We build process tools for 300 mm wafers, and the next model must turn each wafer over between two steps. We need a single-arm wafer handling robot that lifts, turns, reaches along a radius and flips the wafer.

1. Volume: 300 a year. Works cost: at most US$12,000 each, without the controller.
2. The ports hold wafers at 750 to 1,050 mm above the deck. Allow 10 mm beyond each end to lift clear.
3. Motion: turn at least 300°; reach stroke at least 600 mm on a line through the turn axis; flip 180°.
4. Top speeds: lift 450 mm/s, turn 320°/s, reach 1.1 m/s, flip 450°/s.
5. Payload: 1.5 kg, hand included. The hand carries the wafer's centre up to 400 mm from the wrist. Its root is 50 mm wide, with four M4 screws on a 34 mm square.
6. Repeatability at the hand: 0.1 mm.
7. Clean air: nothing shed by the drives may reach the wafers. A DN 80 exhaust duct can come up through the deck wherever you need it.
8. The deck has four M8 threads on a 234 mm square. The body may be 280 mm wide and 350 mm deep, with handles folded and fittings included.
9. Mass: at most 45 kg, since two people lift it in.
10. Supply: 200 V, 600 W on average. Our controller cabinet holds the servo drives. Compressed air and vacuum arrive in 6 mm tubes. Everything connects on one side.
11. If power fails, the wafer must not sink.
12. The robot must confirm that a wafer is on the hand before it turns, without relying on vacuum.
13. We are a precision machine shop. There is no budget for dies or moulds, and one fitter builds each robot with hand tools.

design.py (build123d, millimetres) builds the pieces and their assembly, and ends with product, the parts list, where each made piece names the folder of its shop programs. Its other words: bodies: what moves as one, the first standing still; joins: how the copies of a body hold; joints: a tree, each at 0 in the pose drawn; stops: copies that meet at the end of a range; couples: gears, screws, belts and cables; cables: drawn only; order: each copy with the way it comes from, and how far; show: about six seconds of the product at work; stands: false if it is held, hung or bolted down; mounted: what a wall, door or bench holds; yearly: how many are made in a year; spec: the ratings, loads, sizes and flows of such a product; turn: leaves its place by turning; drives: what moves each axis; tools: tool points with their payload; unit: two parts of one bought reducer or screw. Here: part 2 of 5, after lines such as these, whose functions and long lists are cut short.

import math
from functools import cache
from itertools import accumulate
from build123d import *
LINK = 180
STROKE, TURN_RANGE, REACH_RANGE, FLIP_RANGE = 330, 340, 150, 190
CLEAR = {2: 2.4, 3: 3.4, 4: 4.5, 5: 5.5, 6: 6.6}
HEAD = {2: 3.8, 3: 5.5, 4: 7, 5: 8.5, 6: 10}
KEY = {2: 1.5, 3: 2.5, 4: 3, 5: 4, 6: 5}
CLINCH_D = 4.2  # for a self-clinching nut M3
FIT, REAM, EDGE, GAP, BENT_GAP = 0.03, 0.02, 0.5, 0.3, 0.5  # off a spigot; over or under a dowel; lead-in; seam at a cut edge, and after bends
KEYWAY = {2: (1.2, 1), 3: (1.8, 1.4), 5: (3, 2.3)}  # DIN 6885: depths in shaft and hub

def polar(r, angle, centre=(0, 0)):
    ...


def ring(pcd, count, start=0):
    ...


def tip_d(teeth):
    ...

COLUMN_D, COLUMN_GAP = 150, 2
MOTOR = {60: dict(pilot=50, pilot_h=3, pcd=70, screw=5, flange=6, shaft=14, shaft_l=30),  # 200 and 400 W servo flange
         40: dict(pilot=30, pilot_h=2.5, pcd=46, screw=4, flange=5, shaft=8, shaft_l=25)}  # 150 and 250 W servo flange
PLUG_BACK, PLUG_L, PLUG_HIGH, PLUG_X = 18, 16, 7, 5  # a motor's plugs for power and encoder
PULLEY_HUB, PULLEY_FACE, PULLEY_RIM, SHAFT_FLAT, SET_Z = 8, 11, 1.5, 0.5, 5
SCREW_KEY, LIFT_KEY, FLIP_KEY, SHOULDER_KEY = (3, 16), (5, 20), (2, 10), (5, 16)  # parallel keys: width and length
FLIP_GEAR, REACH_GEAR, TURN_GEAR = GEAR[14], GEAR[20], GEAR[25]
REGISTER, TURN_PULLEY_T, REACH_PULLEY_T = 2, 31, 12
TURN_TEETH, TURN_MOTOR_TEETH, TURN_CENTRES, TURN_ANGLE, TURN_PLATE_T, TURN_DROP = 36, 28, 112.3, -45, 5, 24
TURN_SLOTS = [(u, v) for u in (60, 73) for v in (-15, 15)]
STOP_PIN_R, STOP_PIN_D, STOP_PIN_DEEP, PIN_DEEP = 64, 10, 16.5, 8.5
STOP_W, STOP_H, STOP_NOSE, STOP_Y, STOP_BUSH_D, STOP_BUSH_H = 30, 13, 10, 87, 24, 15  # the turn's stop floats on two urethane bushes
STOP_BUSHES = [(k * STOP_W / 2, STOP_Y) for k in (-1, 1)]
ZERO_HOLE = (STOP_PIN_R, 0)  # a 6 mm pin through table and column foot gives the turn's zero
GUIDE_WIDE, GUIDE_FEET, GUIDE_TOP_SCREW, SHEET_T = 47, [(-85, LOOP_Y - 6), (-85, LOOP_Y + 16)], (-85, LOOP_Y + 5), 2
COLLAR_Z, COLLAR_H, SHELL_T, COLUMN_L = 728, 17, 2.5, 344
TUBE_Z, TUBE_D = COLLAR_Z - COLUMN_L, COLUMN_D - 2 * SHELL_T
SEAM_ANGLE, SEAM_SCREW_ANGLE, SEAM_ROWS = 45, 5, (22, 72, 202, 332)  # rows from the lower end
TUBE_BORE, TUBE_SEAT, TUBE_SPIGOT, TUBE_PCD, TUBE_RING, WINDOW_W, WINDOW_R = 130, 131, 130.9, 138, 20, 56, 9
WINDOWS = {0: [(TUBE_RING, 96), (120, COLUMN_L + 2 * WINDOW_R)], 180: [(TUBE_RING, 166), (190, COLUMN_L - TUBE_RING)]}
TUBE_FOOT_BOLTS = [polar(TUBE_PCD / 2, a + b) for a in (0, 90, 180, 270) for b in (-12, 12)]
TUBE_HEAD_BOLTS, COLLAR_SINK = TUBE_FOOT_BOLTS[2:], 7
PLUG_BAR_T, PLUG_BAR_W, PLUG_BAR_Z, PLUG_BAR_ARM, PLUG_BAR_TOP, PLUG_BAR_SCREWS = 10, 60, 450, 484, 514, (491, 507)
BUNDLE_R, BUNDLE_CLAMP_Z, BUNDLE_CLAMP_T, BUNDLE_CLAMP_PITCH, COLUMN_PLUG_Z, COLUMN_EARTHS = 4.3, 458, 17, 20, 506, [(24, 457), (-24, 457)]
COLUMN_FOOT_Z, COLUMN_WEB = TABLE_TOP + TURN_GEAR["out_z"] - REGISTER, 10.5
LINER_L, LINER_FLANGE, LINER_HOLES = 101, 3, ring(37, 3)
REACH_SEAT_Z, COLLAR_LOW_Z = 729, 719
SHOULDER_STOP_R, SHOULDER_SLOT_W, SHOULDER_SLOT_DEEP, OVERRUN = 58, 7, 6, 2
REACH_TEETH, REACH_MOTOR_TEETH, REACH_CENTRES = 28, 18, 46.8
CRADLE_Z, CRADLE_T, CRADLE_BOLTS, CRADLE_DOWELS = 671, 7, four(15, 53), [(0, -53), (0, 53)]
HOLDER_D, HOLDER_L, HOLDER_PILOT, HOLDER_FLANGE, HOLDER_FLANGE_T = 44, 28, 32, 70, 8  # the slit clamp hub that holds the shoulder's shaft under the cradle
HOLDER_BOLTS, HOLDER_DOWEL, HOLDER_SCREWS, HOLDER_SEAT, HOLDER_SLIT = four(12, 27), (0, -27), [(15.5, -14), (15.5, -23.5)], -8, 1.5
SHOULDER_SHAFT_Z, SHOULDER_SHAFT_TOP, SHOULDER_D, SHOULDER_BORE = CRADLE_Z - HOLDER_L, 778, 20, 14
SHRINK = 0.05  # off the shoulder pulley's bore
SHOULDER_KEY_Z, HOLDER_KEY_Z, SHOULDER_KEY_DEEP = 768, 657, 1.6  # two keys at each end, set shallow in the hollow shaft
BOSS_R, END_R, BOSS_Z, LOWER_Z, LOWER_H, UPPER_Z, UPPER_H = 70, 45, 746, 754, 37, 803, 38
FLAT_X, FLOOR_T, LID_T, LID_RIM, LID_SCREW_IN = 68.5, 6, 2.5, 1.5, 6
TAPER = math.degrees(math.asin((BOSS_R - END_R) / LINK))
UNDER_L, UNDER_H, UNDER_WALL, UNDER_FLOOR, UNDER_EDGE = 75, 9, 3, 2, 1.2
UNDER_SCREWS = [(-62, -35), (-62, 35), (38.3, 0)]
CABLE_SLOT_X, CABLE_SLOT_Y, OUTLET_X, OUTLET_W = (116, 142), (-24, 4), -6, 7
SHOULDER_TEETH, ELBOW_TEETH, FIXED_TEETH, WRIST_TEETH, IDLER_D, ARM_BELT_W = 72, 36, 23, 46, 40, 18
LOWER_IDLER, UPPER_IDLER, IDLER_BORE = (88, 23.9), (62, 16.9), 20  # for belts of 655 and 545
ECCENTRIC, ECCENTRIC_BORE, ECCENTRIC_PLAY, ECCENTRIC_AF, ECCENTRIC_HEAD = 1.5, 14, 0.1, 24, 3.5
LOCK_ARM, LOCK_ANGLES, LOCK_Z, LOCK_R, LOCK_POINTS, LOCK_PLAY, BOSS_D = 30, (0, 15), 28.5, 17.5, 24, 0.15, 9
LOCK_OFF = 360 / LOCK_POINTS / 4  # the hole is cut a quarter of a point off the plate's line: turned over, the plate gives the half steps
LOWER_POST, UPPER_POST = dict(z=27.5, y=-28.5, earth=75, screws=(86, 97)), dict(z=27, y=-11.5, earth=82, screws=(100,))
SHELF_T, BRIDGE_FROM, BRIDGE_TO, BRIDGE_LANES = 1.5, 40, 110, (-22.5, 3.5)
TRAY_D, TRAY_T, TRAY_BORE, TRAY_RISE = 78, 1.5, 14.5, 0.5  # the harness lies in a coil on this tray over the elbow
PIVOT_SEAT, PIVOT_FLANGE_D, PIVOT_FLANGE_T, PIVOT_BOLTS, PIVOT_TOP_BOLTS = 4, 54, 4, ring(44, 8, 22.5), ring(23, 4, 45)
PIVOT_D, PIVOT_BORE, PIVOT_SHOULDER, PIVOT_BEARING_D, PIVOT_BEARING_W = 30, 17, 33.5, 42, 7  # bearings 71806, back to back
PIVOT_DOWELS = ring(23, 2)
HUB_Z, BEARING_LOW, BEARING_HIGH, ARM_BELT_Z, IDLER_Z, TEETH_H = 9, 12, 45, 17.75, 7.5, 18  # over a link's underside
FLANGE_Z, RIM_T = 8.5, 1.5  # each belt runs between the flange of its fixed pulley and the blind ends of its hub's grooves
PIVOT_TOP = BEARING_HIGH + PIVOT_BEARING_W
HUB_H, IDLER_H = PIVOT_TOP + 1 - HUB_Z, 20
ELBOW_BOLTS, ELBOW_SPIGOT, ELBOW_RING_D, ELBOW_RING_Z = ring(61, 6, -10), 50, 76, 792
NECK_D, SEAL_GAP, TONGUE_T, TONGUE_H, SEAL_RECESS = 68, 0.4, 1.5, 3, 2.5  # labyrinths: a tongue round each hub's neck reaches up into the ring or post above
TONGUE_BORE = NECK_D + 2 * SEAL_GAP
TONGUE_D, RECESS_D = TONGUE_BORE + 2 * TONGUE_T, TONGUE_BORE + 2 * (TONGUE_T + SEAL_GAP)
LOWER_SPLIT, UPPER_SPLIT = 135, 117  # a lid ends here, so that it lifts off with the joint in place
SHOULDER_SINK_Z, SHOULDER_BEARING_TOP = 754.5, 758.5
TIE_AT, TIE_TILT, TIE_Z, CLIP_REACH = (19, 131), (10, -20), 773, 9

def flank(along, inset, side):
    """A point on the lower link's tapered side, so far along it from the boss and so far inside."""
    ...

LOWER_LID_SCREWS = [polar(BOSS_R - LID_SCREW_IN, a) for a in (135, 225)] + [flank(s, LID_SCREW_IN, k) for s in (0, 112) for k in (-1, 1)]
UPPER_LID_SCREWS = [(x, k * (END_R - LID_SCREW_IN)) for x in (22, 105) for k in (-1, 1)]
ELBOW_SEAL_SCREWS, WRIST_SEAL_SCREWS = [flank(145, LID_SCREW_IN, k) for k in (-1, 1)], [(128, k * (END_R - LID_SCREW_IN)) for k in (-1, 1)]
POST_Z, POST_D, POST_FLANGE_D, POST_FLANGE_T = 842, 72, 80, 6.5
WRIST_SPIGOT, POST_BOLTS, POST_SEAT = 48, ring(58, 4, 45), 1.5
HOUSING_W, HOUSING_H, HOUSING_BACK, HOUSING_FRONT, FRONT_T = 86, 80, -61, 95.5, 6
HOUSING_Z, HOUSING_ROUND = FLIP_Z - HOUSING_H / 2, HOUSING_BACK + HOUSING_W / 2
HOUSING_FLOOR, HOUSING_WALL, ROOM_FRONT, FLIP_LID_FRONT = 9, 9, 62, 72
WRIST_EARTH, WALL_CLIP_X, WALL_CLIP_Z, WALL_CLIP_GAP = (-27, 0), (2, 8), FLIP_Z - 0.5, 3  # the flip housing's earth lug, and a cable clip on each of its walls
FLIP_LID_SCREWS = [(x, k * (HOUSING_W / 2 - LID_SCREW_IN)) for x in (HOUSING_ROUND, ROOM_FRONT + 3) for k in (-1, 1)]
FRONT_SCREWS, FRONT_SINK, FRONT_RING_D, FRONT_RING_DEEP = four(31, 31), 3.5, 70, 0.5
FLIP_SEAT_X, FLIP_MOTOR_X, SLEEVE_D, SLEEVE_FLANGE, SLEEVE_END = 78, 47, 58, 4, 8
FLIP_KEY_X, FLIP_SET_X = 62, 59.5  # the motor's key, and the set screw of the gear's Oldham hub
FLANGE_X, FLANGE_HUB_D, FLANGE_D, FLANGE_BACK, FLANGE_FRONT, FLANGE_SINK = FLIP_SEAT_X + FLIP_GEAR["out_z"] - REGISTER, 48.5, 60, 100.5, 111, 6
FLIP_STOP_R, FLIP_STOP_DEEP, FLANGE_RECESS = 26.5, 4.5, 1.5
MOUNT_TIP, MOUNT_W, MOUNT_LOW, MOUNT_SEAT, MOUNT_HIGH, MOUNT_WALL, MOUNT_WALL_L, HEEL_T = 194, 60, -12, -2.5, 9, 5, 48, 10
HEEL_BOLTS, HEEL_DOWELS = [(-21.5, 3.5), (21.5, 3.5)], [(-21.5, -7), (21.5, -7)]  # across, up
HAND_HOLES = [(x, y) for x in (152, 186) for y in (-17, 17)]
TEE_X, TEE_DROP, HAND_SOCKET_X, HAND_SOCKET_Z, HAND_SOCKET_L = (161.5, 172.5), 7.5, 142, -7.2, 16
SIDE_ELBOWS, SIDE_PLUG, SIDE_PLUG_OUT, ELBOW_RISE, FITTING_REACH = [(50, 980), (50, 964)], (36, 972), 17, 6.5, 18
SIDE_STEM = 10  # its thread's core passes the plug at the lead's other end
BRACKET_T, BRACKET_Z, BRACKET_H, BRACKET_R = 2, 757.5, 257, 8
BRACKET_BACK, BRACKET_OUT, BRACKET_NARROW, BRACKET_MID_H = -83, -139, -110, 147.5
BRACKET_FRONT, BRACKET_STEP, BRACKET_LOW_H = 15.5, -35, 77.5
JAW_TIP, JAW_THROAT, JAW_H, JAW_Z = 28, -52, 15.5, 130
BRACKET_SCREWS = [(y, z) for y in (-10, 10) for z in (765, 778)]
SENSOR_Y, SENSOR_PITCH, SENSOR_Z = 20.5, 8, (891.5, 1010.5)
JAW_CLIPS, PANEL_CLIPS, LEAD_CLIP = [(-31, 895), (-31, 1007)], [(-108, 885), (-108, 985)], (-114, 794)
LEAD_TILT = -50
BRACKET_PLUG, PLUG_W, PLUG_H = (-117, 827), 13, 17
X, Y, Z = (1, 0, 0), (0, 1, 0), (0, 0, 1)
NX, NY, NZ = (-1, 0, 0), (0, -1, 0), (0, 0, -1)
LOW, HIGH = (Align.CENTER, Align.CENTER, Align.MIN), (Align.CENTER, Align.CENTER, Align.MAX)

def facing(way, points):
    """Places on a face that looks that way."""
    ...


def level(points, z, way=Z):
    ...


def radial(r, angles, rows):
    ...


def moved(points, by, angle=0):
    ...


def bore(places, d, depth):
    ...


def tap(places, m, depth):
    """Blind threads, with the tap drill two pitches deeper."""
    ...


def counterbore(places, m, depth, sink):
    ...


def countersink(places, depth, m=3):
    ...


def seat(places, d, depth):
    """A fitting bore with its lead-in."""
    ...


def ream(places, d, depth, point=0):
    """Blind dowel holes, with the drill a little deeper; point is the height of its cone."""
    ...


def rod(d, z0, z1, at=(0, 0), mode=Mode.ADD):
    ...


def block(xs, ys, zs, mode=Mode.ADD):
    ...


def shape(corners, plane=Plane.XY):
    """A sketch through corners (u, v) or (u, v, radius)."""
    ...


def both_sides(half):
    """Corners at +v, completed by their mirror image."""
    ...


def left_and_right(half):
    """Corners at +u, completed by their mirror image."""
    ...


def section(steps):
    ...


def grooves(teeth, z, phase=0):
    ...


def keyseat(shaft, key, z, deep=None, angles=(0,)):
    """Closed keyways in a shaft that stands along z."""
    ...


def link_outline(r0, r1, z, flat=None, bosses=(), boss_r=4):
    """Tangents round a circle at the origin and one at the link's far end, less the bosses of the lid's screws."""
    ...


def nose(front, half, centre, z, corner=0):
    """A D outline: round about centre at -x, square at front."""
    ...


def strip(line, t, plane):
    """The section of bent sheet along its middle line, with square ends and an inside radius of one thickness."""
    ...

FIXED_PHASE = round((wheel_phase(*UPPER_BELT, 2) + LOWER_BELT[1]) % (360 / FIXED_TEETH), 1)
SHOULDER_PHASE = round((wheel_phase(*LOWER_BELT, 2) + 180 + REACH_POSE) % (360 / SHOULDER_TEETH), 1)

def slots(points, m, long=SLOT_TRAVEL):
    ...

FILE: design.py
# ================================================================ Turn
def make_turn_motor_plate():
    """About the motor's axis; its slots tighten the belt."""
    motor = MOTOR[60]
    with BuildPart() as plate:
        extrude(shape(both_sides([(52 - TURN_CENTRES, 30, 4), (30, 30, 6)])), TURN_PLATE_T + TURN_DROP)
        block((-31, 31), (-31, 31), (TURN_PLATE_T, TURN_PLATE_T + TURN_DROP), Mode.SUBTRACT)
        seat(level([(0, 0)], TURN_PLATE_T), motor["pilot"], TURN_PLATE_T)
        bore(level(ring(motor["pcd"], 4, 45), TURN_PLATE_T), 5, TURN_PLATE_T)
        extrude(slots(moved(TURN_SLOTS, (-TURN_CENTRES, 0)), 5), TURN_PLATE_T + TURN_DROP, mode=Mode.SUBTRACT)
    return plate.part


def make_turn_stop():
    """The column's pin meets either side of its nose, one degree past the range."""
    with BuildPart() as stop:
        extrude(shape(left_and_right([(STOP_NOSE / 2, STOP_PIN_R - STOP_PIN_D / 2, 1), (STOP_NOSE / 2, STOP_Y - STOP_W / 2, 5.5),
                                      (STOP_W, STOP_Y - STOP_W / 2, 12), (STOP_W, STOP_Y + STOP_W / 2, 12)])), STOP_H)
        seat(level(STOP_BUSHES, STOP_H), STOP_BUSH_D, STOP_H)
    return stop.part


def input_pulley_steps(gear, teeth, long):
    top = long + REGISTER
    return [(tip_d(teeth), PULLEY_FACE), (round(tip_d(teeth) + 4.5), top)], [(gear["bore"] + 0.5, long), (gear["in_d"], top)]


TURN_PULLEY_STEPS = input_pulley_steps(TURN_GEAR, TURN_TEETH, TURN_PULLEY_T)
REACH_PULLEY_STEPS = input_pulley_steps(REACH_GEAR, REACH_TEETH, REACH_PULLEY_T)


def input_pulley(steps, gear, teeth, long):
    with BuildPart() as pulley:
        revolve(section(steps), Axis.Z)
        extrude(grooves(teeth, 0), PULLEY_FACE, mode=Mode.SUBTRACT)
        bore(level(gear["in_holes"], 0, NZ), CLEAR[3], long)
    return pulley.part


def make_turn_pulley():
    return input_pulley(TURN_PULLEY_STEPS, TURN_GEAR, TURN_TEETH, TURN_PULLEY_T)


def make_reach_pulley():
    return input_pulley(REACH_PULLEY_STEPS, REACH_GEAR, REACH_TEETH, REACH_PULLEY_T)


COLUMN_FOOT_H = TUBE_Z - COLUMN_FOOT_Z
COLUMN_FOOT_STEPS = ([(TUBE_D, COLUMN_FOOT_H), (TUBE_SPIGOT, COLUMN_FOOT_H + 4)],
                     [(TURN_GEAR["out_d"], REGISTER), (42, 4), (27, COLUMN_WEB), (108, COLUMN_FOOT_H + 4)])


def make_column_foot():
    with BuildPart() as foot:
        revolve(section(COLUMN_FOOT_STEPS), Axis.Z)
        bore(level(TURN_GEAR["out_holes"], COLUMN_WEB), CLEAR[4], COLUMN_WEB)
        bore(level(LINER_HOLES, COLUMN_WEB), 3, COLUMN_WEB)
        bore(level(TUBE_FOOT_BOLTS, 0, NZ), CLEAR[4], COLUMN_FOOT_H)
        ream(level([(0, -STOP_PIN_R)], 0, NZ), STOP_PIN_D - REAM, STOP_PIN_DEEP)  # stop pin
        ream(level([ZERO_HOLE], 0, NZ), 6 + REAM, PIN_DEEP)
    return foot.part


LINER_STEPS = [(26.8, LINER_L), (46, LINER_L + LINER_FLANGE)], [(22, LINER_L + LINER_FLANGE)]


def make_cable_liner():
    """Keeps the cables off the turn gear's fast input shaft."""
    with BuildPart() as liner:
        revolve(section(LINER_STEPS), Axis.Z)
        bore(level(LINER_HOLES, LINER_L + LINER_FLANGE), CLEAR[3], LINER_FLANGE)
    return liner.part


# ================================================================ Column and reach drive
TUBE_STEPS = [(TUBE_D, COLUMN_L)], [(TUBE_SEAT, 5), (TUBE_BORE, COLUMN_L - 5), (TUBE_SEAT, COLUMN_L)]


SEAM_ANGLES = [SEAM_ANGLE + half + k * SEAM_SCREW_ANGLE for half in (0, 180) for k in (-1, 1)]


def make_column_tube():
    with BuildPart() as tube:
        revolve(section(TUBE_STEPS), Axis.Z)
        for angle, windows in WINDOWS.items():
            for low, high in windows:
                with BuildSketch(Plane.YZ.rotated((0, 0, angle)).offset(TUBE_D / 2 + 1)):
                    with Locations((0, (low + high) / 2)):
                        RectangleRounded(WINDOW_W, high - low, WINDOW_R)
                extrude(amount=-20, mode=Mode.SUBTRACT)
        tap(level(TUBE_FOOT_BOLTS, 0, NZ) + level(TUBE_HEAD_BOLTS, COLUMN_L), 4, 11.5)
        bore(radial(TUBE_D / 2, SEAM_ANGLES, SEAM_ROWS), 3, 9)
        countersink(radial(TUBE_D / 2, [-90], [z - TUBE_Z for z in PLUG_BAR_SCREWS]), 9, 4)
    return tube.part


BUNDLE_CLAMP_SCREWS = [(k * BUNDLE_CLAMP_PITCH / 2, BUNDLE_CLAMP_Z) for k in (-1, 1)]


def make_plug_bar():
    """About the column's axis, and rounded at its root to the tube's bore; what it carries lies on its face at -x."""
    half, arm, top = PLUG_BAR_W / 2, PLUG_BAR_ARM - PLUG_BAR_Z, PLUG_BAR_TOP - PLUG_BAR_Z
    with BuildPart() as bar:
        extrude(shape([(-half, 0, 4), (half, 0, 4), (half, top, 4), (-TUBE_D / 2, top), (-TUBE_D / 2, arm), (-half, arm, 9)], Plane.YZ), PLUG_BAR_T / 2, both=True)
        rod(TUBE_BORE, 0, top, mode=Mode.INTERSECT)
        tap(radial(TUBE_BORE / 2, [-90], [z - PLUG_BAR_Z for z in PLUG_BAR_SCREWS]), 4, 10.5)
        for m, holes in ((3, BUNDLE_CLAMP_SCREWS + [(0, COLUMN_PLUG_Z)]), (4, COLUMN_EARTHS)):
            bore(facing(NX, [(-PLUG_BAR_T / 2, y, z - PLUG_BAR_Z) for y, z in holes]), m, PLUG_BAR_T)
    return bar.part


SHELL_ARC, SHELL_L = 179.6, COLUMN_L - GAP


def make_column_shell():
    """One of two rolled halves, symmetric about +y."""
    with BuildPart() as shell:
        with BuildSketch(Plane.XZ.rotated((0, 0, 90 - SHELL_ARC / 2))):
            with Locations(((COLUMN_D - SHELL_T) / 2, SHELL_L / 2)):
                Rectangle(SHELL_T, SHELL_L)
        revolve(axis=Axis.Z, revolution_arc=SHELL_ARC)
        countersink(radial(COLUMN_D / 2, (SEAM_SCREW_ANGLE, 180 - SEAM_SCREW_ANGLE), SEAM_ROWS), 4)
    return shell.part


COLLAR_STEP, COLLAR_TOP = COLLAR_Z - COLLAR_LOW_Z, COLLAR_Z + COLLAR_H - COLLAR_LOW_Z
COLLAR_STEPS = ([(128, COLLAR_STEP - 4), (TUBE_SPIGOT, COLLAR_STEP), (COLUMN_D, COLLAR_TOP)],
                [(REACH_GEAR["body"], REACH_SEAT_Z - COLLAR_LOW_Z), (REACH_GEAR["od"] + 2, COLLAR_TOP)])


def make_shoulder_collar():
    swing = REACH_RANGE + 2 * OVERRUN
    with BuildPart() as collar:
        revolve(section(COLLAR_STEPS), Axis.Z)
        with BuildSketch(Plane.XY.offset(COLLAR_TOP)):  # the shoulder's stop pin runs in here
            SlotArc(CenterArc((0, 0), SHOULDER_STOP_R, 180 - swing / 2, swing, mode=Mode.PRIVATE), SHOULDER_SLOT_W)
        extrude(amount=-SHOULDER_SLOT_DEEP, mode=Mode.SUBTRACT)
        bore(level(REACH_GEAR["holes"], 0, NZ), 3, REACH_SEAT_Z - COLLAR_LOW_Z)
        counterbore(level(TUBE_HEAD_BOLTS, COLLAR_TOP), 4, COLLAR_H, COLLAR_SINK)
        tap(level(CRADLE_BOLTS, 0, NZ), 5, 13.5)
        ream(level(CRADLE_DOWELS, 0, NZ), 6 - REAM, PIN_DEEP)
    return collar.part


CRADLE_H = COLLAR_LOW_Z - CRADLE_Z
REACH_MOTOR_HOLES = moved(ring(MOTOR[40]["pcd"], 2, 45), (REACH_CENTRES, 0))


def make_reach_cradle():
    """Hangs under the collar; holds the shoulder shaft's clamp hub and, in slots, the reach motor. For a new belt the shells come off, the column's plugs
    and the hub's clamp are opened, and the cradle sinks 45 with hub and motor off the shaft's end."""
    with BuildPart() as cradle:
        extrude(shape(both_sides([(-22, 59, 4), (22, 59, 4), (22, 22, 9), (REACH_CENTRES + 21.5, 22, 5)])), CRADLE_T)
        for k in (-1, 1):
            extrude(shape([(-22, k * 47), (22, k * 47), (22, k * 59, 4), (-22, k * 59, 4)]), CRADLE_H)
        seat(level([(0, 0)], 0, NZ), HOLDER_PILOT, CRADLE_T)
        bore(level(HOLDER_BOLTS, CRADLE_T), CLEAR[6], CRADLE_T)
        bore(level([HOLDER_DOWEL], CRADLE_T), 5 - REAM, CRADLE_T)
        with BuildSketch():
            with Locations((REACH_CENTRES, 0)):
                SlotCenterToCenter(2, MOTOR[40]["pilot"] + 0.2)
            with Locations(*REACH_MOTOR_HOLES):
                SlotCenterToCenter(2, CLEAR[4])
        extrude(amount=CRADLE_T, mode=Mode.SUBTRACT)
        counterbore(level(CRADLE_BOLTS, 0, NZ), 5, CRADLE_H, 20)
        ream(level(CRADLE_DOWELS, CRADLE_H), 6 + REAM, PIN_DEEP)
    return cradle.part


SHOULDER_SHAFT_L = SHOULDER_SHAFT_TOP - SHOULDER_SHAFT_Z
SHOULDER_SHAFT_STEPS = [(SHOULDER_D, SHOULDER_SHAFT_L)], [(SHOULDER_BORE, SHOULDER_SHAFT_L)]


def make_shoulder_shaft():
    """From bar as sold, quenched and tempered; ground to size. With turn and reach both at their peak it bears 119 N m: 100 MPa of shear, and 190 under the keyways."""
    with BuildPart() as shaft:
        revolve(section(SHOULDER_SHAFT_STEPS), Axis.Z)
        for z in (HOLDER_KEY_Z, SHOULDER_KEY_Z):
            keyseat(SHOULDER_D, SHOULDER_KEY, z - SHOULDER_SHAFT_Z, SHOULDER_KEY_DEEP, (0, 180))
    return shaft.part


SHOULDER_TEETH_Z, SHOULDER_HUB = LOWER_Z + FLANGE_Z - SHOULDER_BEARING_TOP, SHOULDER_SHAFT_TOP - SHOULDER_BEARING_TOP
SHOULDER_PULLEY_H, SHOULDER_KEYWAYS = SHOULDER_TEETH_Z + TEETH_H, SHOULDER_D + 2 * (SHOULDER_KEY[0] - SHOULDER_KEY_DEEP + 0.2)
SHOULDER_PULLEY_STEPS = ([(23.5, SHOULDER_TEETH_Z - RIM_T), (118, SHOULDER_TEETH_Z), (tip_d(SHOULDER_TEETH), SHOULDER_PULLEY_H)],
                         [(SHOULDER_D - SHRINK, SHOULDER_HUB), (33, SHOULDER_PULLEY_H)])


def make_shoulder_pulley():
    """Stands still with the column: shrunk on its shaft over two keys, down to the shoulder bearing's inner ring.
    At any angle of its teeth the hand runs on a line through the column's axis, so nothing is set here."""
    with BuildPart() as pulley:
        revolve(section(SHOULDER_PULLEY_STEPS), Axis.Z)
        extrude(grooves(SHOULDER_TEETH, SHOULDER_TEETH_Z, SHOULDER_PHASE), TEETH_H, mode=Mode.SUBTRACT)
        Box(SHOULDER_KEYWAYS, SHOULDER_KEY[0], SHOULDER_HUB, align=LOW, mode=Mode.SUBTRACT)
        bore(level(REACH_GEAR["out_holes"], SHOULDER_PULLEY_H), 9, SHOULDER_PULLEY_H)  # the link's screws pass here: the arm lifts off with pulley and shaft
        tap(level(ring(68, 2, 90), SHOULDER_PULLEY_H), 5, 11.5)  # for a puller
    return pulley.part


# ================================================================ Arm
def idler_stud(idler):
    return polar(ECCENTRIC, LOCK_OFF, idler)


def lock_boss(idler, angle):
    return polar(LOCK_ARM, angle, idler_stud(idler))


def on_post(post, *xs):
    return level([(x, post["y"]) for x in xs], post["z"])


def far_joint(idler, lock_angle, post):
    """What both links have in their floor: the pivot's seat, the cable way and post, the under-cover's threads, the idler's stud and the lock plate's boss."""
    with BuildSketch(Plane.XY.offset(FLOOR_T)) as plan:
        with Locations(((post["earth"] + post["screws"][-1]) / 2, post["y"])):
            SlotCenterToCenter(post["screws"][-1] - post["earth"] + 1, BOSS_D)
    extrude(plan.sketch, post["z"] - FLOOR_T)
    tap(on_post(post, *post["screws"]), 3, 7.5)
    tap(on_post(post, post["earth"]), 4, 9.5)
    stud, stud_top, boss = idler_stud(idler), IDLER_Z + IDLER_H - 0.5, lock_boss(idler, lock_angle)
    rod(25, FLOOR_T, IDLER_Z, stud)
    rod(ECCENTRIC_BORE - ECCENTRIC_PLAY, IDLER_Z, stud_top, stud)
    tap(level([stud], stud_top), 5, 9.5)
    rod(BOSS_D, FLOOR_T, LOCK_Z, boss)
    tap(level([boss], LOCK_Z), 4, 7.5)
    seat(level([(LINK, 0)], FLOOR_T), PIVOT_FLANGE_D, FLOOR_T - PIVOT_SEAT)
    bore(level([(LINK, 0)], FLOOR_T), 28, FLOOR_T)
    countersink(level(moved(PIVOT_BOLTS, (LINK, 0)), 0, NZ), FLOOR_T, 4)
    bore(level(moved(UNDER_SCREWS, (LINK, 0)), 0, NZ), 3, FLOOR_T)
    extrude(shape([(CABLE_SLOT_X[i], CABLE_SLOT_Y[j], 6) for i, j in ((0, 0), (1, 0), (1, 1), (0, 1))]), FLOOR_T, mode=Mode.SUBTRACT)


def tie_places(z):
    return [Pos(*flank(s, 0, -1), z) * Rot(0, 0, TAPER) * Rot(90, 0, 0) * Rot(0, 0, tilt) for s, tilt in zip(TIE_AT, TIE_TILT)]


def make_lower_link():
    """About the shoulder axis, x toward the elbow, z = 0 on its underside."""
    boss, output = BOSS_Z - LOWER_Z, REACH_SEAT_Z + REACH_GEAR["out_z"] - LOWER_Z
    with BuildPart() as link:
        extrude(link_outline(BOSS_R, END_R, 0), LOWER_H)
        rod(2 * BOSS_R, boss, 0)
        block((-BOSS_R - 1, -FLAT_X), (-BOSS_R, BOSS_R), (boss, LOWER_H), Mode.SUBTRACT)  # the sensor bracket's seat
        chamfer(link.edges().group_by(Axis.Z)[-1], EDGE)
        extrude(link_outline(BOSS_R - LID_RIM, END_R - LID_RIM, LOWER_H - LID_T, FLAT_X - LID_RIM), LID_T, mode=Mode.SUBTRACT)
        extrude(link_outline(BOSS_R - 8.5, END_R - 5, FLOOR_T, bosses=LOWER_LID_SCREWS + ELBOW_SEAL_SCREWS), LOWER_H, mode=Mode.SUBTRACT)
        tap(level(LOWER_LID_SCREWS + ELBOW_SEAL_SCREWS, LOWER_H - LID_T), 3, 7)
        seat(level([(0, 0)], boss, NZ), REACH_GEAR["out_d"], REGISTER)
        seat(level([(0, 0)], output, NZ), 32 - REAM, SHOULDER_BEARING_TOP - LOWER_Z - output)  # bearing 6804
        bore(level([(0, 0)], FLOOR_T), 28, FLOOR_T - output)
        counterbore(level(REACH_GEAR["out_holes"], FLOOR_T), 4, FLOOR_T - output, LOWER_Z + FLOOR_T - SHOULDER_SINK_Z)
        ream(level([(SHOULDER_STOP_R, 0)], boss, NZ), 6 - REAM, 10.5)
        far_joint(LOWER_IDLER, LOCK_ANGLES[0], LOWER_POST)
        bore(facing(NX, [(-FLAT_X, y, z - LOWER_Z) for y, z in BRACKET_SCREWS]), 4, 9)
        bore(tie_places(TIE_Z - CLIP_REACH - LOWER_Z), 3, 9.5)
    return link.part


def make_upper_link():
    """About the elbow axis, x toward the wrist, z = 0 on its underside."""
    with BuildPart() as link:
        extrude(link_outline(END_R, END_R, 0), UPPER_H)
        chamfer(link.edges().group_by(Axis.Z)[-1], EDGE)
        extrude(link_outline(END_R - LID_RIM, END_R - LID_RIM, UPPER_H - LID_T), LID_T, mode=Mode.SUBTRACT)
        extrude(link_outline(END_R - 4.5, END_R - 4.5, FLOOR_T, bosses=UPPER_LID_SCREWS + WRIST_SEAL_SCREWS), UPPER_H, mode=Mode.SUBTRACT)
        tap(level(UPPER_LID_SCREWS + WRIST_SEAL_SCREWS, UPPER_H - LID_T), 3, 7)
        seat(level([(0, 0)], 0, NZ), ELBOW_SPIGOT, FLOOR_T)
        bore(level(ELBOW_BOLTS, 0, NZ), CLEAR[4], FLOOR_T)
        far_joint(UPPER_IDLER, LOCK_ANGLES[1], UPPER_POST)
    return link.part


LID_IN = LID_RIM + GAP
LOWER_TOP, UPPER_TOP = (BOSS_R - LID_IN, END_R - LID_IN, 0, FLAT_X - LID_IN - GAP), (END_R - LID_IN, END_R - LID_IN, 0)


def link_lid(outline, end, holes):
    with BuildPart() as lid:
        extrude(link_outline(*outline), LID_T)
        split(bisect_by=Plane.YZ.offset(end - GAP / 2), keep=Keep.BOTTOM)
        countersink(level(holes, LID_T), LID_T)
    return lid.part


def make_lower_lid():
    return link_lid(LOWER_TOP, LOWER_SPLIT, LOWER_LID_SCREWS)


def make_upper_lid():
    return link_lid(UPPER_TOP, UPPER_SPLIT, UPPER_LID_SCREWS)


def seal_plate(outline, start, holes):
    """Closes a link round its far joint, flush with the lid, and carries the labyrinth's tongue."""
    with BuildPart() as plate:
        extrude(link_outline(*outline), LID_T)
        split(bisect_by=Plane.YZ.offset(start + GAP / 2), keep=Keep.TOP)
        rod(TONGUE_D, LID_T, LID_T + TONGUE_H, (LINK, 0))
        bore(level([(LINK, 0)], LID_T + TONGUE_H), TONGUE_BORE, LID_T + TONGUE_H)
        countersink(level(holes, LID_T), LID_T)
    return plate.part


def make_elbow_seal_plate():
    return seal_plate(LOWER_TOP, LOWER_SPLIT, ELBOW_SEAL_SCREWS)


def make_wrist_seal_plate():
    return seal_plate(UPPER_TOP, UPPER_SPLIT, WRIST_SEAL_SCREWS)

def make_cable_bridge():
    """Carries the harness over the shoulder pulley's teeth and the belt."""
    (near, far), ear, (first, last) = BRIDGE_LANES, LOWER_POST["y"] - 5, LOWER_POST["screws"]
    with BuildPart() as bridge:
        extrude(shape([(BRIDGE_FROM, far, 4), (BRIDGE_FROM, near, 4), (first - 5, near, 2), (first - 5, ear, 2), (BRIDGE_TO, ear, 4), (BRIDGE_TO, far, 4)]), SHELF_T)
        bore(level([(x, LOWER_POST["y"]) for x in (first, last)], SHELF_T), CLEAR[3], SHELF_T)
    return bridge.part


def under_cover():
    """A tray under a link's far end, in which the cables lie in a coil round the hollow pivot."""
    inner, wall = END_R - 4, UNDER_SCREWS[2][0] - UNDER_WALL
    with BuildPart() as tray:
        extrude(nose(UNDER_L, END_R, 0, 0, 6).rotate(Axis.Z, 180), UNDER_H)
        chamfer(tray.edges().group_by(Axis.Z)[0], UNDER_EDGE)
        extrude(shape(both_sides([(UNDER_WALL - UNDER_L, 26, 6), (-54, 26, 6), (-40, inner, 6), (8, inner, 20), (28, 30, 20), (wall, 12, 20)]), Plane.XY.offset(UNDER_FLOOR)), UNDER_H, mode=Mode.SUBTRACT)
        countersink(level(UNDER_SCREWS, 0, NZ), UNDER_H)
    return tray.part


def make_wrist_cover():
    return under_cover()


def make_elbow_cover():
    with BuildPart() as tray:
        add(under_cover())
        block((OUTLET_X - OUTLET_W / 2, OUTLET_X + OUTLET_W / 2), (-END_R, -30), (UNDER_FLOOR, UNDER_H), Mode.SUBTRACT)  # the bracket's cable leaves here
    return tray.part


PIVOT_H = PIVOT_TOP + REGISTER - PIVOT_SEAT
PIVOT_STEPS = ([(PIVOT_FLANGE_D - FIT, PIVOT_FLANGE_T), (PIVOT_SHOULDER, BEARING_LOW - PIVOT_SEAT), (PIVOT_D, PIVOT_H)], [(24, 6), (PIVOT_BORE, PIVOT_H)])


def make_pivot_shaft():
    with BuildPart() as shaft:
        revolve(section(PIVOT_STEPS), Axis.Z)
        bore(level(PIVOT_BOLTS, 0, NZ), 4, PIVOT_FLANGE_T)
        tap(level(PIVOT_TOP_BOLTS, PIVOT_H), 3, 8.5)
        ream(level(PIVOT_DOWELS, PIVOT_H), 3 - REAM, 5.5)
    return shaft.part


SPACER_H = BEARING_HIGH - BEARING_LOW - PIVOT_BEARING_W  # as long as its hub's shoulders: the matched pair and its press fit give the preload
SPACER_STEPS = [(PIVOT_SHOULDER, SPACER_H)], [(PIVOT_D + 0.1, SPACER_H)]


def make_bearing_spacer():
    with BuildPart() as spacer:
        revolve(section(SPACER_STEPS), Axis.Z)
    return spacer.part


HUB_SEAT = PIVOT_BEARING_D - REAM  # N7: the outer rings turn
HUB_BORE = [(HUB_SEAT, BEARING_LOW + PIVOT_BEARING_W - HUB_Z), (39, BEARING_HIGH - HUB_Z), (HUB_SEAT, HUB_H)]
ELBOW_HUB_FACE, WRIST_HUB_FACE = ELBOW_RING_Z + SEAL_RECESS - LOWER_Z - HUB_Z, POST_Z + SEAL_RECESS - UPPER_Z - HUB_Z
ELBOW_HUB_STEPS = [(tip_d(ELBOW_TEETH), TEETH_H), (NECK_D, ELBOW_HUB_FACE), (ELBOW_SPIGOT - FIT, HUB_H)], HUB_BORE
WRIST_HUB_STEPS = [(tip_d(WRIST_TEETH), TEETH_H + 2.5), (NECK_D, WRIST_HUB_FACE), (WRIST_SPIGOT - FIT, HUB_H)], HUB_BORE


def make_elbow_hub():
    with BuildPart() as hub:
        revolve(section(ELBOW_HUB_STEPS), Axis.Z)
        extrude(grooves(ELBOW_TEETH, 0), TEETH_H, mode=Mode.SUBTRACT)
        bore(level(ELBOW_BOLTS, ELBOW_HUB_FACE), 4, ELBOW_HUB_FACE - TEETH_H)
    return hub.part


def make_wrist_hub():
    """It has no flange, so that the belt passes between it and the link's wall; the grooves' blind ends guide the belt."""
    with BuildPart() as hub:
        revolve(section(WRIST_HUB_STEPS), Axis.Z)
        extrude(grooves(WRIST_TEETH, 0), TEETH_H, mode=Mode.SUBTRACT)
        tap(level(POST_BOLTS, WRIST_HUB_FACE), 5, 14)
    return hub.part


ELBOW_RING_H = UPPER_Z - ELBOW_RING_Z
ELBOW_RING_STEPS = [(ELBOW_RING_D, ELBOW_RING_H)], [(RECESS_D, SEAL_RECESS), (ELBOW_SPIGOT + 0.1, ELBOW_RING_H)]


def make_elbow_ring():
    with BuildPart() as spacer:
        revolve(section(ELBOW_RING_STEPS), Axis.Z)
        bore(level(ELBOW_BOLTS, ELBOW_RING_H), CLEAR[4], ELBOW_RING_H)
    return spacer.part


FIXED_TEETH_Z = UPPER_Z + FLANGE_Z - LOWER_Z - PIVOT_TOP
FIXED_PULLEY_H = FIXED_TEETH_Z + TEETH_H
FIXED_SINK_Z, FIXED_SINK_D, CLAMP_RING_H, CLAMP_RECESS = FIXED_PULLEY_H - 6, 29, 5, REGISTER + 0.6
FIXED_PULLEY_STEPS = ([(PIVOT_SHOULDER, FIXED_TEETH_Z - RIM_T), (40, FIXED_TEETH_Z), (tip_d(FIXED_TEETH), FIXED_PULLEY_H)],
                      [(PIVOT_D + FIT, CLAMP_RECESS), (PIVOT_BORE, FIXED_SINK_Z), (FIXED_SINK_D, FIXED_PULLEY_H)])
CLAMP_RING_STEPS = [(PIVOT_SHOULDER, CLAMP_RING_H)], [(PIVOT_D + FIT, CLAMP_RECESS), (PIVOT_BORE, CLAMP_RING_H)]


def make_elbow_pulley():
    """Stands still with the lower link, inside the upper one, and clamps the elbow's bearings. Two dowels take its 33 N m at the turn's peak."""
    with BuildPart() as pulley:
        revolve(section(FIXED_PULLEY_STEPS), Axis.Z)
        extrude(grooves(FIXED_TEETH, FIXED_TEETH_Z, FIXED_PHASE), FIXED_PULLEY_H, mode=Mode.SUBTRACT)
        bore(level(PIVOT_TOP_BOLTS, FIXED_SINK_Z), CLEAR[3], FIXED_SINK_Z)
        bore(level(PIVOT_DOWELS, FIXED_SINK_Z), 3 + REAM, FIXED_SINK_Z)
    return pulley.part


TRAY_LOW = FIXED_PULLEY_H - REGISTER - 1
TRAY_TOP = TRAY_LOW + TRAY_RISE + TRAY_T
TRAY_STEPS = ([(PIVOT_BORE - 0.1, TRAY_LOW - 2.7), (FIXED_SINK_D + 0.1, TRAY_LOW), (31, TRAY_LOW + TRAY_RISE), (TRAY_D, TRAY_TOP)],
              [(TRAY_BORE, TRAY_LOW - 1), (24, TRAY_TOP)])


def make_coil_tray():
    """Lines the elbow pulley's bore, and keeps the harness's coil off its teeth and the belt."""
    with BuildPart() as tray:
        revolve(section(TRAY_STEPS), Axis.Z)
    return tray.part


def make_wrist_clamp_ring():
    with BuildPart() as clamp:
        revolve(section(CLAMP_RING_STEPS), Axis.Z)
        bore(level(PIVOT_TOP_BOLTS, CLAMP_RING_H), CLEAR[3], CLAMP_RING_H)
    return clamp.part


ECCENTRIC_SEAT = IDLER_H - 0.2
ECCENTRIC_H = ECCENTRIC_SEAT + ECCENTRIC_HEAD
ECCENTRIC_STEPS = [(IDLER_BORE - FIT, ECCENTRIC_SEAT), (33, ECCENTRIC_H)], []


def make_idler_eccentric():
    """A cup over the link's stud. Turned by its hexagon, it sets the belt to 500 N; its screw then clamps the idler's inner ring on the link.
    At 2080 N in the belt the stud is bent to 80 MPa, and the lock plate holds 3.2 N m."""
    with BuildPart() as cup:
        revolve(section(ECCENTRIC_STEPS), Axis.Z)
        with BuildSketch(Plane.XY.offset(ECCENTRIC_SEAT)):
            Circle(ECCENTRIC_AF)
            with Locations((ECCENTRIC, 0)):
                RegularPolygon(ECCENTRIC_AF / 2, 6, major_radius=False, mode=Mode.SUBTRACT)
        extrude(amount=ECCENTRIC_HEAD, mode=Mode.SUBTRACT)
        bore(level([(ECCENTRIC, 0)], 0, NZ), ECCENTRIC_BORE, ECCENTRIC_SEAT)
        bore(level([(ECCENTRIC, 0)], ECCENTRIC_H), CLEAR[5], ECCENTRIC_HEAD)
    return cup.part


def make_lock_plate():
    """A ring spanner that stays on the eccentric. Its steps of 7.5 degrees are 0.2 of belt each."""
    lean = math.degrees(math.asin((LOCK_R - BOSS_D / 2 - 1) / LOCK_ARM))
    with BuildPart() as plate:
        with BuildSketch():
            Circle(LOCK_R)
            with Locations((LOCK_ARM, 0)):
                Circle(BOSS_D / 2 + 1)
            add(shape(both_sides([polar(LOCK_R, 90 - lean), polar(BOSS_D / 2 + 1, 90 - lean, (LOCK_ARM, 0))])))
            for k in range(LOCK_POINTS // 6):
                RegularPolygon(ECCENTRIC_AF / 2 + LOCK_PLAY, 6, major_radius=False, rotation=LOCK_OFF + 360 * k / LOCK_POINTS, mode=Mode.SUBTRACT)
        extrude(amount=SHEET_T)
        bore(level([(LOCK_ARM, 0)], SHEET_T), CLEAR[4], SHEET_T)
    return plate.part


BRACKET_PLAN = [(-FLAT_X - BRACKET_T / 2, BRACKET_FRONT), (-FLAT_X - BRACKET_T / 2, BRACKET_BACK + BRACKET_T / 2),
                (BRACKET_OUT + BRACKET_T / 2, BRACKET_BACK + BRACKET_T / 2), (BRACKET_OUT + BRACKET_T / 2, JAW_TIP)]
BEND_END = BRACKET_BACK + 2 * BRACKET_T
BRACKET_FOOT = [(BRACKET_FRONT, 0), (BRACKET_FRONT, BRACKET_LOW_H, BRACKET_R), (BRACKET_STEP, BRACKET_LOW_H, BRACKET_R), (BRACKET_STEP, BRACKET_MID_H, BRACKET_R)]
BRACKET_NECK = [(BRACKET_NARROW, BRACKET_MID_H, BRACKET_R), (BRACKET_NARROW, BRACKET_H, BRACKET_R)]
BRACKET_JAWS = [(JAW_TIP, BRACKET_H), (JAW_TIP, BRACKET_H - JAW_H), (JAW_THROAT, BRACKET_H - JAW_H, BRACKET_R), (JAW_THROAT, JAW_Z + JAW_H, BRACKET_R), (JAW_TIP, JAW_Z + JAW_H), (JAW_TIP, JAW_Z)]
BRACKET_RELIEF, BRACKET_EDGE = 2.5, BRACKET_OUT - 0.5
SENSOR_SCREWS = [(SENSOR_Y + k * SENSOR_PITCH / 2, z) for z in SENSOR_Z for k in (-1, 1)]
PANEL_CLIP_SCREWS = [(x - 7, z) for x, z in PANEL_CLIPS] + [polar(CLIP_REACH, LEAD_TILT - 90, LEAD_CLIP)]


def make_sensor_bracket():
    """A foot on the link's flat, a back panel, and two jaws between which the wafer's edge passes."""
    t, inner, outer = BRACKET_T, -FLAT_X - 2 * BRACKET_T, BRACKET_OUT + 2 * BRACKET_T
    with BuildPart() as bracket:
        extrude(shape([(BEND_END, 0), *BRACKET_FOOT, (BEND_END, BRACKET_MID_H)], Plane.YZ.offset(-FLAT_X - t)), t)
        extrude(strip([(BRACKET_PLAN[0][0], BEND_END + 1), BRACKET_PLAN[1], (inner - 1, BRACKET_PLAN[1][1])], t, Plane.XY), BRACKET_MID_H)
        extrude(shape([(inner, 0), (inner, BRACKET_MID_H), *BRACKET_NECK, (outer, BRACKET_H), (outer, JAW_Z - BRACKET_RELIEF),
                       (BRACKET_EDGE, JAW_Z - BRACKET_RELIEF), (BRACKET_EDGE, 0, 10)], Plane.XZ.offset(-BRACKET_BACK - t)), t)
        extrude(strip([(outer + 1, BRACKET_PLAN[2][1]), BRACKET_PLAN[2], (BRACKET_PLAN[2][0], BEND_END + 1)], t, Plane.XY.offset(JAW_Z)), BRACKET_H - JAW_Z)
        extrude(shape([(BEND_END, BRACKET_H), *BRACKET_JAWS, (BEND_END, JAW_Z)], Plane.YZ.offset(BRACKET_OUT)), t)
        bore(facing(X, [(-FLAT_X, y, z - BRACKET_Z) for y, z in BRACKET_SCREWS]), CLEAR[4], t)
        bore(facing(NX, [(BRACKET_OUT, y, z - BRACKET_Z) for y, z in SENSOR_SCREWS]), CLEAR[2], t)
        bore(facing(NX, [(BRACKET_OUT, y, z - BRACKET_Z) for y, z in JAW_CLIPS]), 3, t)
        bore(facing(NY, [(x, BRACKET_BACK, z - BRACKET_Z) for x, z in PANEL_CLIP_SCREWS]), 3, t)
        x, z = BRACKET_PLUG[0], BRACKET_PLUG[1] - BRACKET_Z
        block((x - PLUG_W / 2 - GAP, x + PLUG_W / 2 + GAP), (BRACKET_BACK, BRACKET_BACK + t), (z - PLUG_H / 2 - GAP, z + PLUG_H / 2 + GAP), Mode.SUBTRACT)
    return bracket.part


# ================================================================ Post and flip unit
POST_H = HOUSING_Z + POST_SEAT - POST_Z
POST_STEPS = [(POST_FLANGE_D, POST_FLANGE_T), (POST_D - FIT, POST_H)], [(RECESS_D, SEAL_RECESS), (WRIST_SPIGOT, SEAL_RECESS + POST_FLANGE_T), (66, POST_H)]


def make_wrist_post():
    with BuildPart() as post:
        revolve(section(POST_STEPS), Axis.Z)
        bore(level(POST_BOLTS, SEAL_RECESS, NZ), CLEAR[5], POST_FLANGE_T)
    return post.part


def on_flip_axis(points, x, z=HOUSING_H / 2, way=X):
    """Places across the flip axis, from (across, up)."""
    return facing(way, [(x, y, z + up) for y, up in points])


def make_flip_housing():
    """About the wrist axis, x along the hand."""
    half, sleeve_seat = HOUSING_W / 2, FLIP_SEAT_X - SLEEVE_FLANGE
    with BuildPart() as housing:
        extrude(nose(HOUSING_FRONT, half, HOUSING_ROUND, 0), HOUSING_H)
        chamfer([e for k in (0, -1) for e in housing.edges().group_by(Axis.Z)[k]], EDGE)
        extrude(nose(FLIP_LID_FRONT, half - LID_RIM, HOUSING_ROUND, HOUSING_H - LID_T, 5.5), LID_T, mode=Mode.SUBTRACT)
        extrude(nose(ROOM_FRONT, half - HOUSING_WALL, HOUSING_ROUND, HOUSING_FLOOR, 9), HOUSING_H, mode=Mode.SUBTRACT)
        tap(level(FLIP_LID_SCREWS, HOUSING_H - LID_T), 3, 7)
        seat(level([(0, 0)], 0, NZ), POST_D, POST_SEAT)
        bore(level([(0, 0)], HOUSING_FLOOR), 38, HOUSING_FLOOR)
        bore(level(POST_BOLTS, 0, NZ), CLEAR[5], HOUSING_FLOOR)
        bore(level([WRIST_EARTH], 0, NZ), 4, HOUSING_FLOOR)
        bore(on_flip_axis([(0, 0)], HOUSING_FRONT), FLIP_GEAR["od"] + 1, HOUSING_FRONT - sleeve_seat)
        seat(on_flip_axis([(0, 0)], sleeve_seat), SLEEVE_D, sleeve_seat - ROOM_FRONT + 2)
        tap(on_flip_axis(FLIP_GEAR["holes"], sleeve_seat), 3, 6.5)
        tap(on_flip_axis(FRONT_SCREWS, HOUSING_FRONT), 3, 7)
        bore(facing(NY, [(x, -half, z - HOUSING_Z) for x, z in SIDE_ELBOWS]), 5, HOUSING_WALL + 2)
        bore(facing(NY, [(SIDE_PLUG[0], -half, SIDE_PLUG[1] - HOUSING_Z)]), SIDE_STEM, HOUSING_WALL + 2)
    return housing.part


def make_flip_lid():
    with BuildPart() as lid:
        extrude(nose(FLIP_LID_FRONT - GAP, HOUSING_W / 2 - LID_IN, HOUSING_ROUND, 0, 5.5), LID_T)
        countersink(level(FLIP_LID_SCREWS, LID_T), LID_T)
    return lid.part


def make_front_plate():
    """z along the hand, y up. The flange runs in its recess as in a labyrinth."""
    swing = FLIP_RANGE + 2 * OVERRUN
    with BuildPart() as plate:
        Box(HOUSING_W, HOUSING_H, FRONT_T, align=LOW)
        chamfer(plate.edges().group_by(Axis.Z)[-1], 2)
        bore(level([(0, 0)], FRONT_T), FLANGE_HUB_D + 2 * GAP, FRONT_T)
        bore(level([(0, 0)], FRONT_T), FLANGE_D + 2 * SEAL_GAP, FLANGE_RECESS)
        bore(level([(0, 0)], FRONT_T), FRONT_RING_D, FRONT_RING_DEEP)
        with BuildSketch(Plane.XY.offset(FRONT_T)):
            SlotArc(CenterArc((0, 0), FLIP_STOP_R - 0.5, -90 - swing / 2, swing, mode=Mode.PRIVATE), 6)
        extrude(amount=-FLIP_STOP_DEEP, mode=Mode.SUBTRACT)
        counterbore(level(FRONT_SCREWS, FRONT_T), 3, FRONT_T, FRONT_SINK)
    return plate.part


SLEEVE_L = FLIP_SEAT_X - FLIP_MOTOR_X
SLEEVE_STEPS = [(SLEEVE_D - FIT, SLEEVE_L - SLEEVE_FLANGE), (FLIP_GEAR["od"], SLEEVE_L)], [(MOTOR[40]["pilot"], SLEEVE_END), (FLIP_GEAR["body"], SLEEVE_L)]


def make_flip_sleeve():
    """Holds the flip motor in line with its gear."""
    with BuildPart() as sleeve:
        revolve(section(SLEEVE_STEPS), Axis.Z)
        bore(level(FLIP_GEAR["holes"], SLEEVE_L), CLEAR[3], SLEEVE_FLANGE)
        bore(level(ring(MOTOR[40]["pcd"], 2, 45), 0, NZ), 4, SLEEVE_END)
        bore(radial(SLEEVE_D / 2, [0], [FLIP_SET_X - FLIP_MOTOR_X]), 5.5, 4)  # for the key of the hub's set screw
    return sleeve.part


FLANGE_L = FLANGE_FRONT - FLANGE_X
FLANGE_STEPS = [(FLANGE_HUB_D, FLANGE_BACK - FLANGE_X), (FLANGE_D, FLANGE_L)], []
FLIP_PIN_AT = polar(FLIP_STOP_R, 0)


def make_flip_flange():
    """z along the hand, y up."""
    with BuildPart() as flange:
        revolve(section(FLANGE_STEPS), Axis.Z)
        seat(level([(0, 0)], 0, NZ), FLIP_GEAR["out_d"], REGISTER)
        bore(level([(0, 0)], 0, NZ), 20, 4)
        counterbore(level(FLIP_GEAR["out_holes"], FLANGE_L), 3, FLANGE_L, FLANGE_SINK)
        tap(level(HEEL_BOLTS, FLANGE_L), 4, 7.2)
        ream(level(HEEL_DOWELS, FLANGE_L), 3 - REAM, 5.5)
        bore(level([FLIP_PIN_AT], FLANGE_L), 4 - REAM, FLANGE_FRONT - FLANGE_BACK)
    return flange.part


def make_hand_mount():
    """x along the hand from the flange, z up from the flip axis. The hand's root lies between its walls."""
    long, half = MOUNT_TIP - FLANGE_FRONT, MOUNT_W / 2
    with BuildPart() as mount:
        block((0, long), (-half, half), (MOUNT_LOW, MOUNT_SEAT))
        block((0, HEEL_T), (-half, half), (MOUNT_SEAT, MOUNT_HIGH))
        for k in (-1, 1):
            block((long - MOUNT_WALL_L, long), (k * half, k * (half - MOUNT_WALL)), (MOUNT_SEAT, MOUNT_HIGH))
        bore(level(moved(HAND_HOLES, (-FLANGE_FRONT, 0)), MOUNT_SEAT), 4, MOUNT_SEAT - MOUNT_LOW)
        tap(level([(x - FLANGE_FRONT, 0) for x in TEE_X], MOUNT_LOW, NZ), 5, 5.5)  # blind: each tee's free mouth is a port for the hand
        bore(on_flip_axis(HEEL_BOLTS, 0, 0, NX), CLEAR[4], HEEL_T)
        ream(on_flip_axis(HEEL_DOWELS, 0, 0, NX), 3 + REAM, 6)
        tap(facing(Y, [(HAND_SOCKET_X - FLANGE_FRONT, half, HAND_SOCKET_Z)]), 3, 6)
    return mount.part


# ================================================================ Bought parts
def hexagon(af, z0, z1, at=(0, 0), mode=Mode.ADD):
    extrude(shape([polar(af / math.sqrt(3), 60 * k, at) for k in range(6)], Plane.XY.offset(z0)), z1 - z0, mode=mode)


def turned(outer, inner=()):
    with BuildPart() as part:
        revolve(section((outer, inner)), Axis.Z)
    return part.part


@cache
def cap_screw(m, length):  # ISO 4762
    with BuildPart() as screw:
        rod(HEAD[m], 0, m)
        rod(m, -length, 0)
        hexagon(KEY[m], 0.45 * m, m, mode=Mode.SUBTRACT)
    return screw.part


@cache
def button_screw(m, length):  # ISO 7380
    with BuildPart() as screw:
        revolve(shape([(0, -length), (m / 2, -length), (m / 2, 0), (0.95 * m, 0), (0.95 * m, 0.1 * m), (0.75 * m, 0.36 * m), (0.4 * m, 0.55 * m), (0, 0.55 * m)], Plane.XZ), Axis.Z)
        hexagon(0.63 * m, 0.2 * m, m, mode=Mode.SUBTRACT)
    return screw.part


def pan_screw(m, length):  # ISO 7045
    with BuildPart() as screw:
        revolve(shape([(0, -length), (m / 2, -length), (m / 2, 0), (m, 0), (m, 0.36 * m), (0.6 * m, 0.8 * m), (0, 0.8 * m)], Plane.XZ), Axis.Z)
        with Locations(Pos(0, 0, 0.8 * m), Pos(0, 0, 0.8 * m) * Rot(0, 0, 90)):
            Box(m, 0.2 * m, m, mode=Mode.SUBTRACT)
    return screw.part


@cache
def flat_screw(m, length):  # ISO 10642
    with BuildPart() as screw:
        revolve(shape([(0, -length), (m / 2, -length), (m / 2, -0.62 * m), (1.12 * m, 0), (0, 0)], Plane.XZ), Axis.Z)
        hexagon(0.65 * m, -0.4 * m, 0, mode=Mode.SUBTRACT)
    return screw.part


@cache
def set_screw(m, length):  # ISO 4026
    with BuildPart() as screw:
        rod(m, -length, 0)
        hexagon(m / 2, -length / 2, 0, mode=Mode.SUBTRACT)
    return screw.part


def dowel(d, length):  # ISO 2338
    return turned([(d, length)])


def hard_dowel(d, length):  # ISO 8734; its lead is at z = 0
    with BuildPart() as pin:
        revolve(shape([(0, 0), (0.45 * d, 0), (d / 2, 0.2 * d), (d / 2, length, 0.08 * d), (0, length)], Plane.XZ), Axis.Z)
    return pin.part


def parallel_key(wide, long):  # DIN 6885 A
    with BuildPart() as key:
        with BuildSketch():
            SlotOverall(long, wide)
        extrude(amount=wide)
        chamfer(key.edges().group_by(Axis.Z)[0] + key.edges().group_by(Axis.Z)[-1], 0.06 * wide)
    return key.part


def make_clinch_nut():
    with BuildPart() as nut:
        rod(6.3, 0, 1.5)
        rod(CLINCH_D, -0.9, 0)
        rod(3, -0.9, 1.5, mode=Mode.SUBTRACT)
    return nut.part


LUG_T, LUG_END, LUG_TUBE, WASHER_T = 1.6, 14, 4.2, 0.5


def make_earth_lug():
    """The wire leaves along +x."""
    with BuildPart() as lug:
        rod(8, 0, LUG_T)
        block((0, 8), (-2, 2), (0, LUG_T))
        with BuildSketch(Plane.YZ.offset(LUG_END)):
            with Locations((0, LUG_TUBE / 2 + 0.1)):
                Circle(LUG_TUBE / 2)
        extrude(amount=-7)
        bore(facing(X, [(LUG_END, 0, LUG_TUBE / 2 + 0.1)]), 2.6, 6)
        bore(level([(0, 0)], LUG_T), 4.3, LUG_T)
    return lug.part


def make_toothed_washer():  # DIN 6797 A, as tightened
    with BuildPart() as washer:
        rod(8, 0, WASHER_T)
        with PolarLocations(4, 8):
            Box(2, 1, WASHER_T, align=LOW, mode=Mode.SUBTRACT)
        bore(level([(0, 0)], WASHER_T), 4.3, WASHER_T)
    return washer.part


def hex_nut(m, af, high):
    with BuildPart() as nut:
        hexagon(af, 0, high)
        rod(m, 0, high, mode=Mode.SUBTRACT)
    return nut.part


def standoff(af, high, stud, thread):
    with BuildPart() as post:
        hexagon(af, 0, high)
        rod(3, -stud, 0)
        rod(3, high - thread, high, mode=Mode.SUBTRACT)
    return post.part


def inner_ring(d, outside, width):
    return turned([(d + 0.32 * (outside - d), width)], [(d, width)])


def outer_ring(d, outside, width):
    """With its balls and shields."""
    lip, edge = (d + 0.32 * (outside - d)) / 2 + 0.05, outside / 2 - 0.15 * (outside - d)
    with BuildPart() as race:
        revolve(shape([(lip, 0.4), (edge, 0.4), (edge, 0), (outside / 2, 0, 0.3), (outside / 2, width, 0.3), (edge, width), (edge, width - 0.4), (lip, width - 0.4)], Plane.XZ), Axis.Z)
    return race.part


def servo_case(size, length):
    """Flange on z = 0, shaft toward +z; the plugs for power and encoder at +y."""
    m = MOTOR[size]
    holes, half, cut = ring(m["pcd"], 4 if size == 60 else 2, 45), size / 2, size / 2 - 0.19 * size
    with BuildPart() as case:
        extrude(shape(both_sides([(-half, half, 0.09 * size), (half, half, 0.09 * size)])), -m["flange"])
        extrude(shape(both_sides([(-half, cut, 1), (-cut, cut, 2), (-cut, half, 1), (cut, half, 1), (cut, cut, 2), (half, cut, 1)])), -length)
        rod(m["pilot"] - FIT, 0, m["pilot_h"])
        with Locations(*[(k * PLUG_X, half + PLUG_HIGH / 2, PLUG_BACK - length) for k in (-1, 1)]):
            Box(2 * PLUG_X - 1, PLUG_HIGH, PLUG_L, align=LOW)
        bore(level(holes, 0), CLEAR[m["screw"]], m["flange"])
        bore(level([(0, 0)], m["pilot_h"]), 0.6 * m["pilot"], 1)
        rod(m["shaft"] + 0.1, -0.7 * length, m["pilot_h"], mode=Mode.SUBTRACT)
        rod(0.55 * size + 1, -0.55 * length - 0.1, -11.9, mode=Mode.SUBTRACT)
    return case.part


def servo_rotor(size, length, key=None, key_z=0):
    """Its shaft has a keyway or a flat at +x."""
    m = MOTOR[size]
    with BuildPart() as rotor:
        rod(m["shaft"], 1 - 0.7 * length, m["shaft_l"])
        rod(0.55 * size, -0.55 * length, -12)
        if key:
            keyseat(m["shaft"], key, key_z)
        else:
            block((m["shaft"] / 2 - SHAFT_FLAT, size), (-size, size), (4, m["shaft_l"]), Mode.SUBTRACT)
    return rotor.part


def gear_housing(g):
    """Its flange seats on z = 0; the output looks up."""
    with BuildPart() as case:
        rod(g["body"], -g["depth"], g["out_z"] - REGISTER - 1)
        chamfer(case.edges().filter_by(GeomType.CIRCLE), 0.8)
        rod(g["od"], 0, g["ft"])
        bore(level(g["holes"], g["ft"]), g["screw"] + 0.5, g["ft"])
        rod(g["out_d"] + 0.9, 2, g["out_z"], mode=Mode.SUBTRACT)
        rod(g["shaft"] + 0.9, -g["depth"], 2, mode=Mode.SUBTRACT)
    return case.part


def gear_output(g):
    with BuildPart() as disc:
        rod(g["out_d"], 2.3, g["out_z"])
        chamfer(disc.edges().filter_by(GeomType.CIRCLE), EDGE)
        bore(level(g["out_holes"], g["out_z"]), g["out_m"], 1.5 * g["out_m"])
        bore(level([(0, 0)], g["out_z"]), g["shaft"] + 0.9, g["out_z"])
    return disc.part


def gear_input(g):
    with BuildPart() as shaft:
        rod(g["shaft"], g["in_z"], g["out_z"] + 1)
        rod(g["in_d"], g["in_z"], -g["depth"] - 0.4)
        bore(level(g["in_holes"], g["in_z"], NZ), 3, 4.5)
        bore(level([(0, 0)], g["in_z"], NZ), g["bore"], g["length"])
    return shaft.part


def make_flip_gear_input():
    """The wave generator comes with an Oldham hub, which takes up the motor's offset; its keyway and set screw are at +x."""
    g, deep = FLIP_GEAR, FLIP_MOTOR_X + MOTOR[40]["shaft_l"] + 2 - FLIP_SEAT_X
    with BuildPart() as hub:
        rod(g["shaft"], g["in_z"], g["out_z"])
        rod(g["in_d"], g["in_z"], -g["depth"] - 0.4)
        rod(g["bore"], g["in_z"], deep, mode=Mode.SUBTRACT)
        block((0, g["bore"] / 2 + KEYWAY[FLIP_KEY[0]][1]), (-FLIP_KEY[0] / 2, FLIP_KEY[0] / 2), (g["in_z"], deep), Mode.SUBTRACT)
        bore(radial(g["in_d"] / 2, [0], [FLIP_SET_X - FLIP_SEAT_X]), 3, g["in_d"] / 2)
    return hub.part
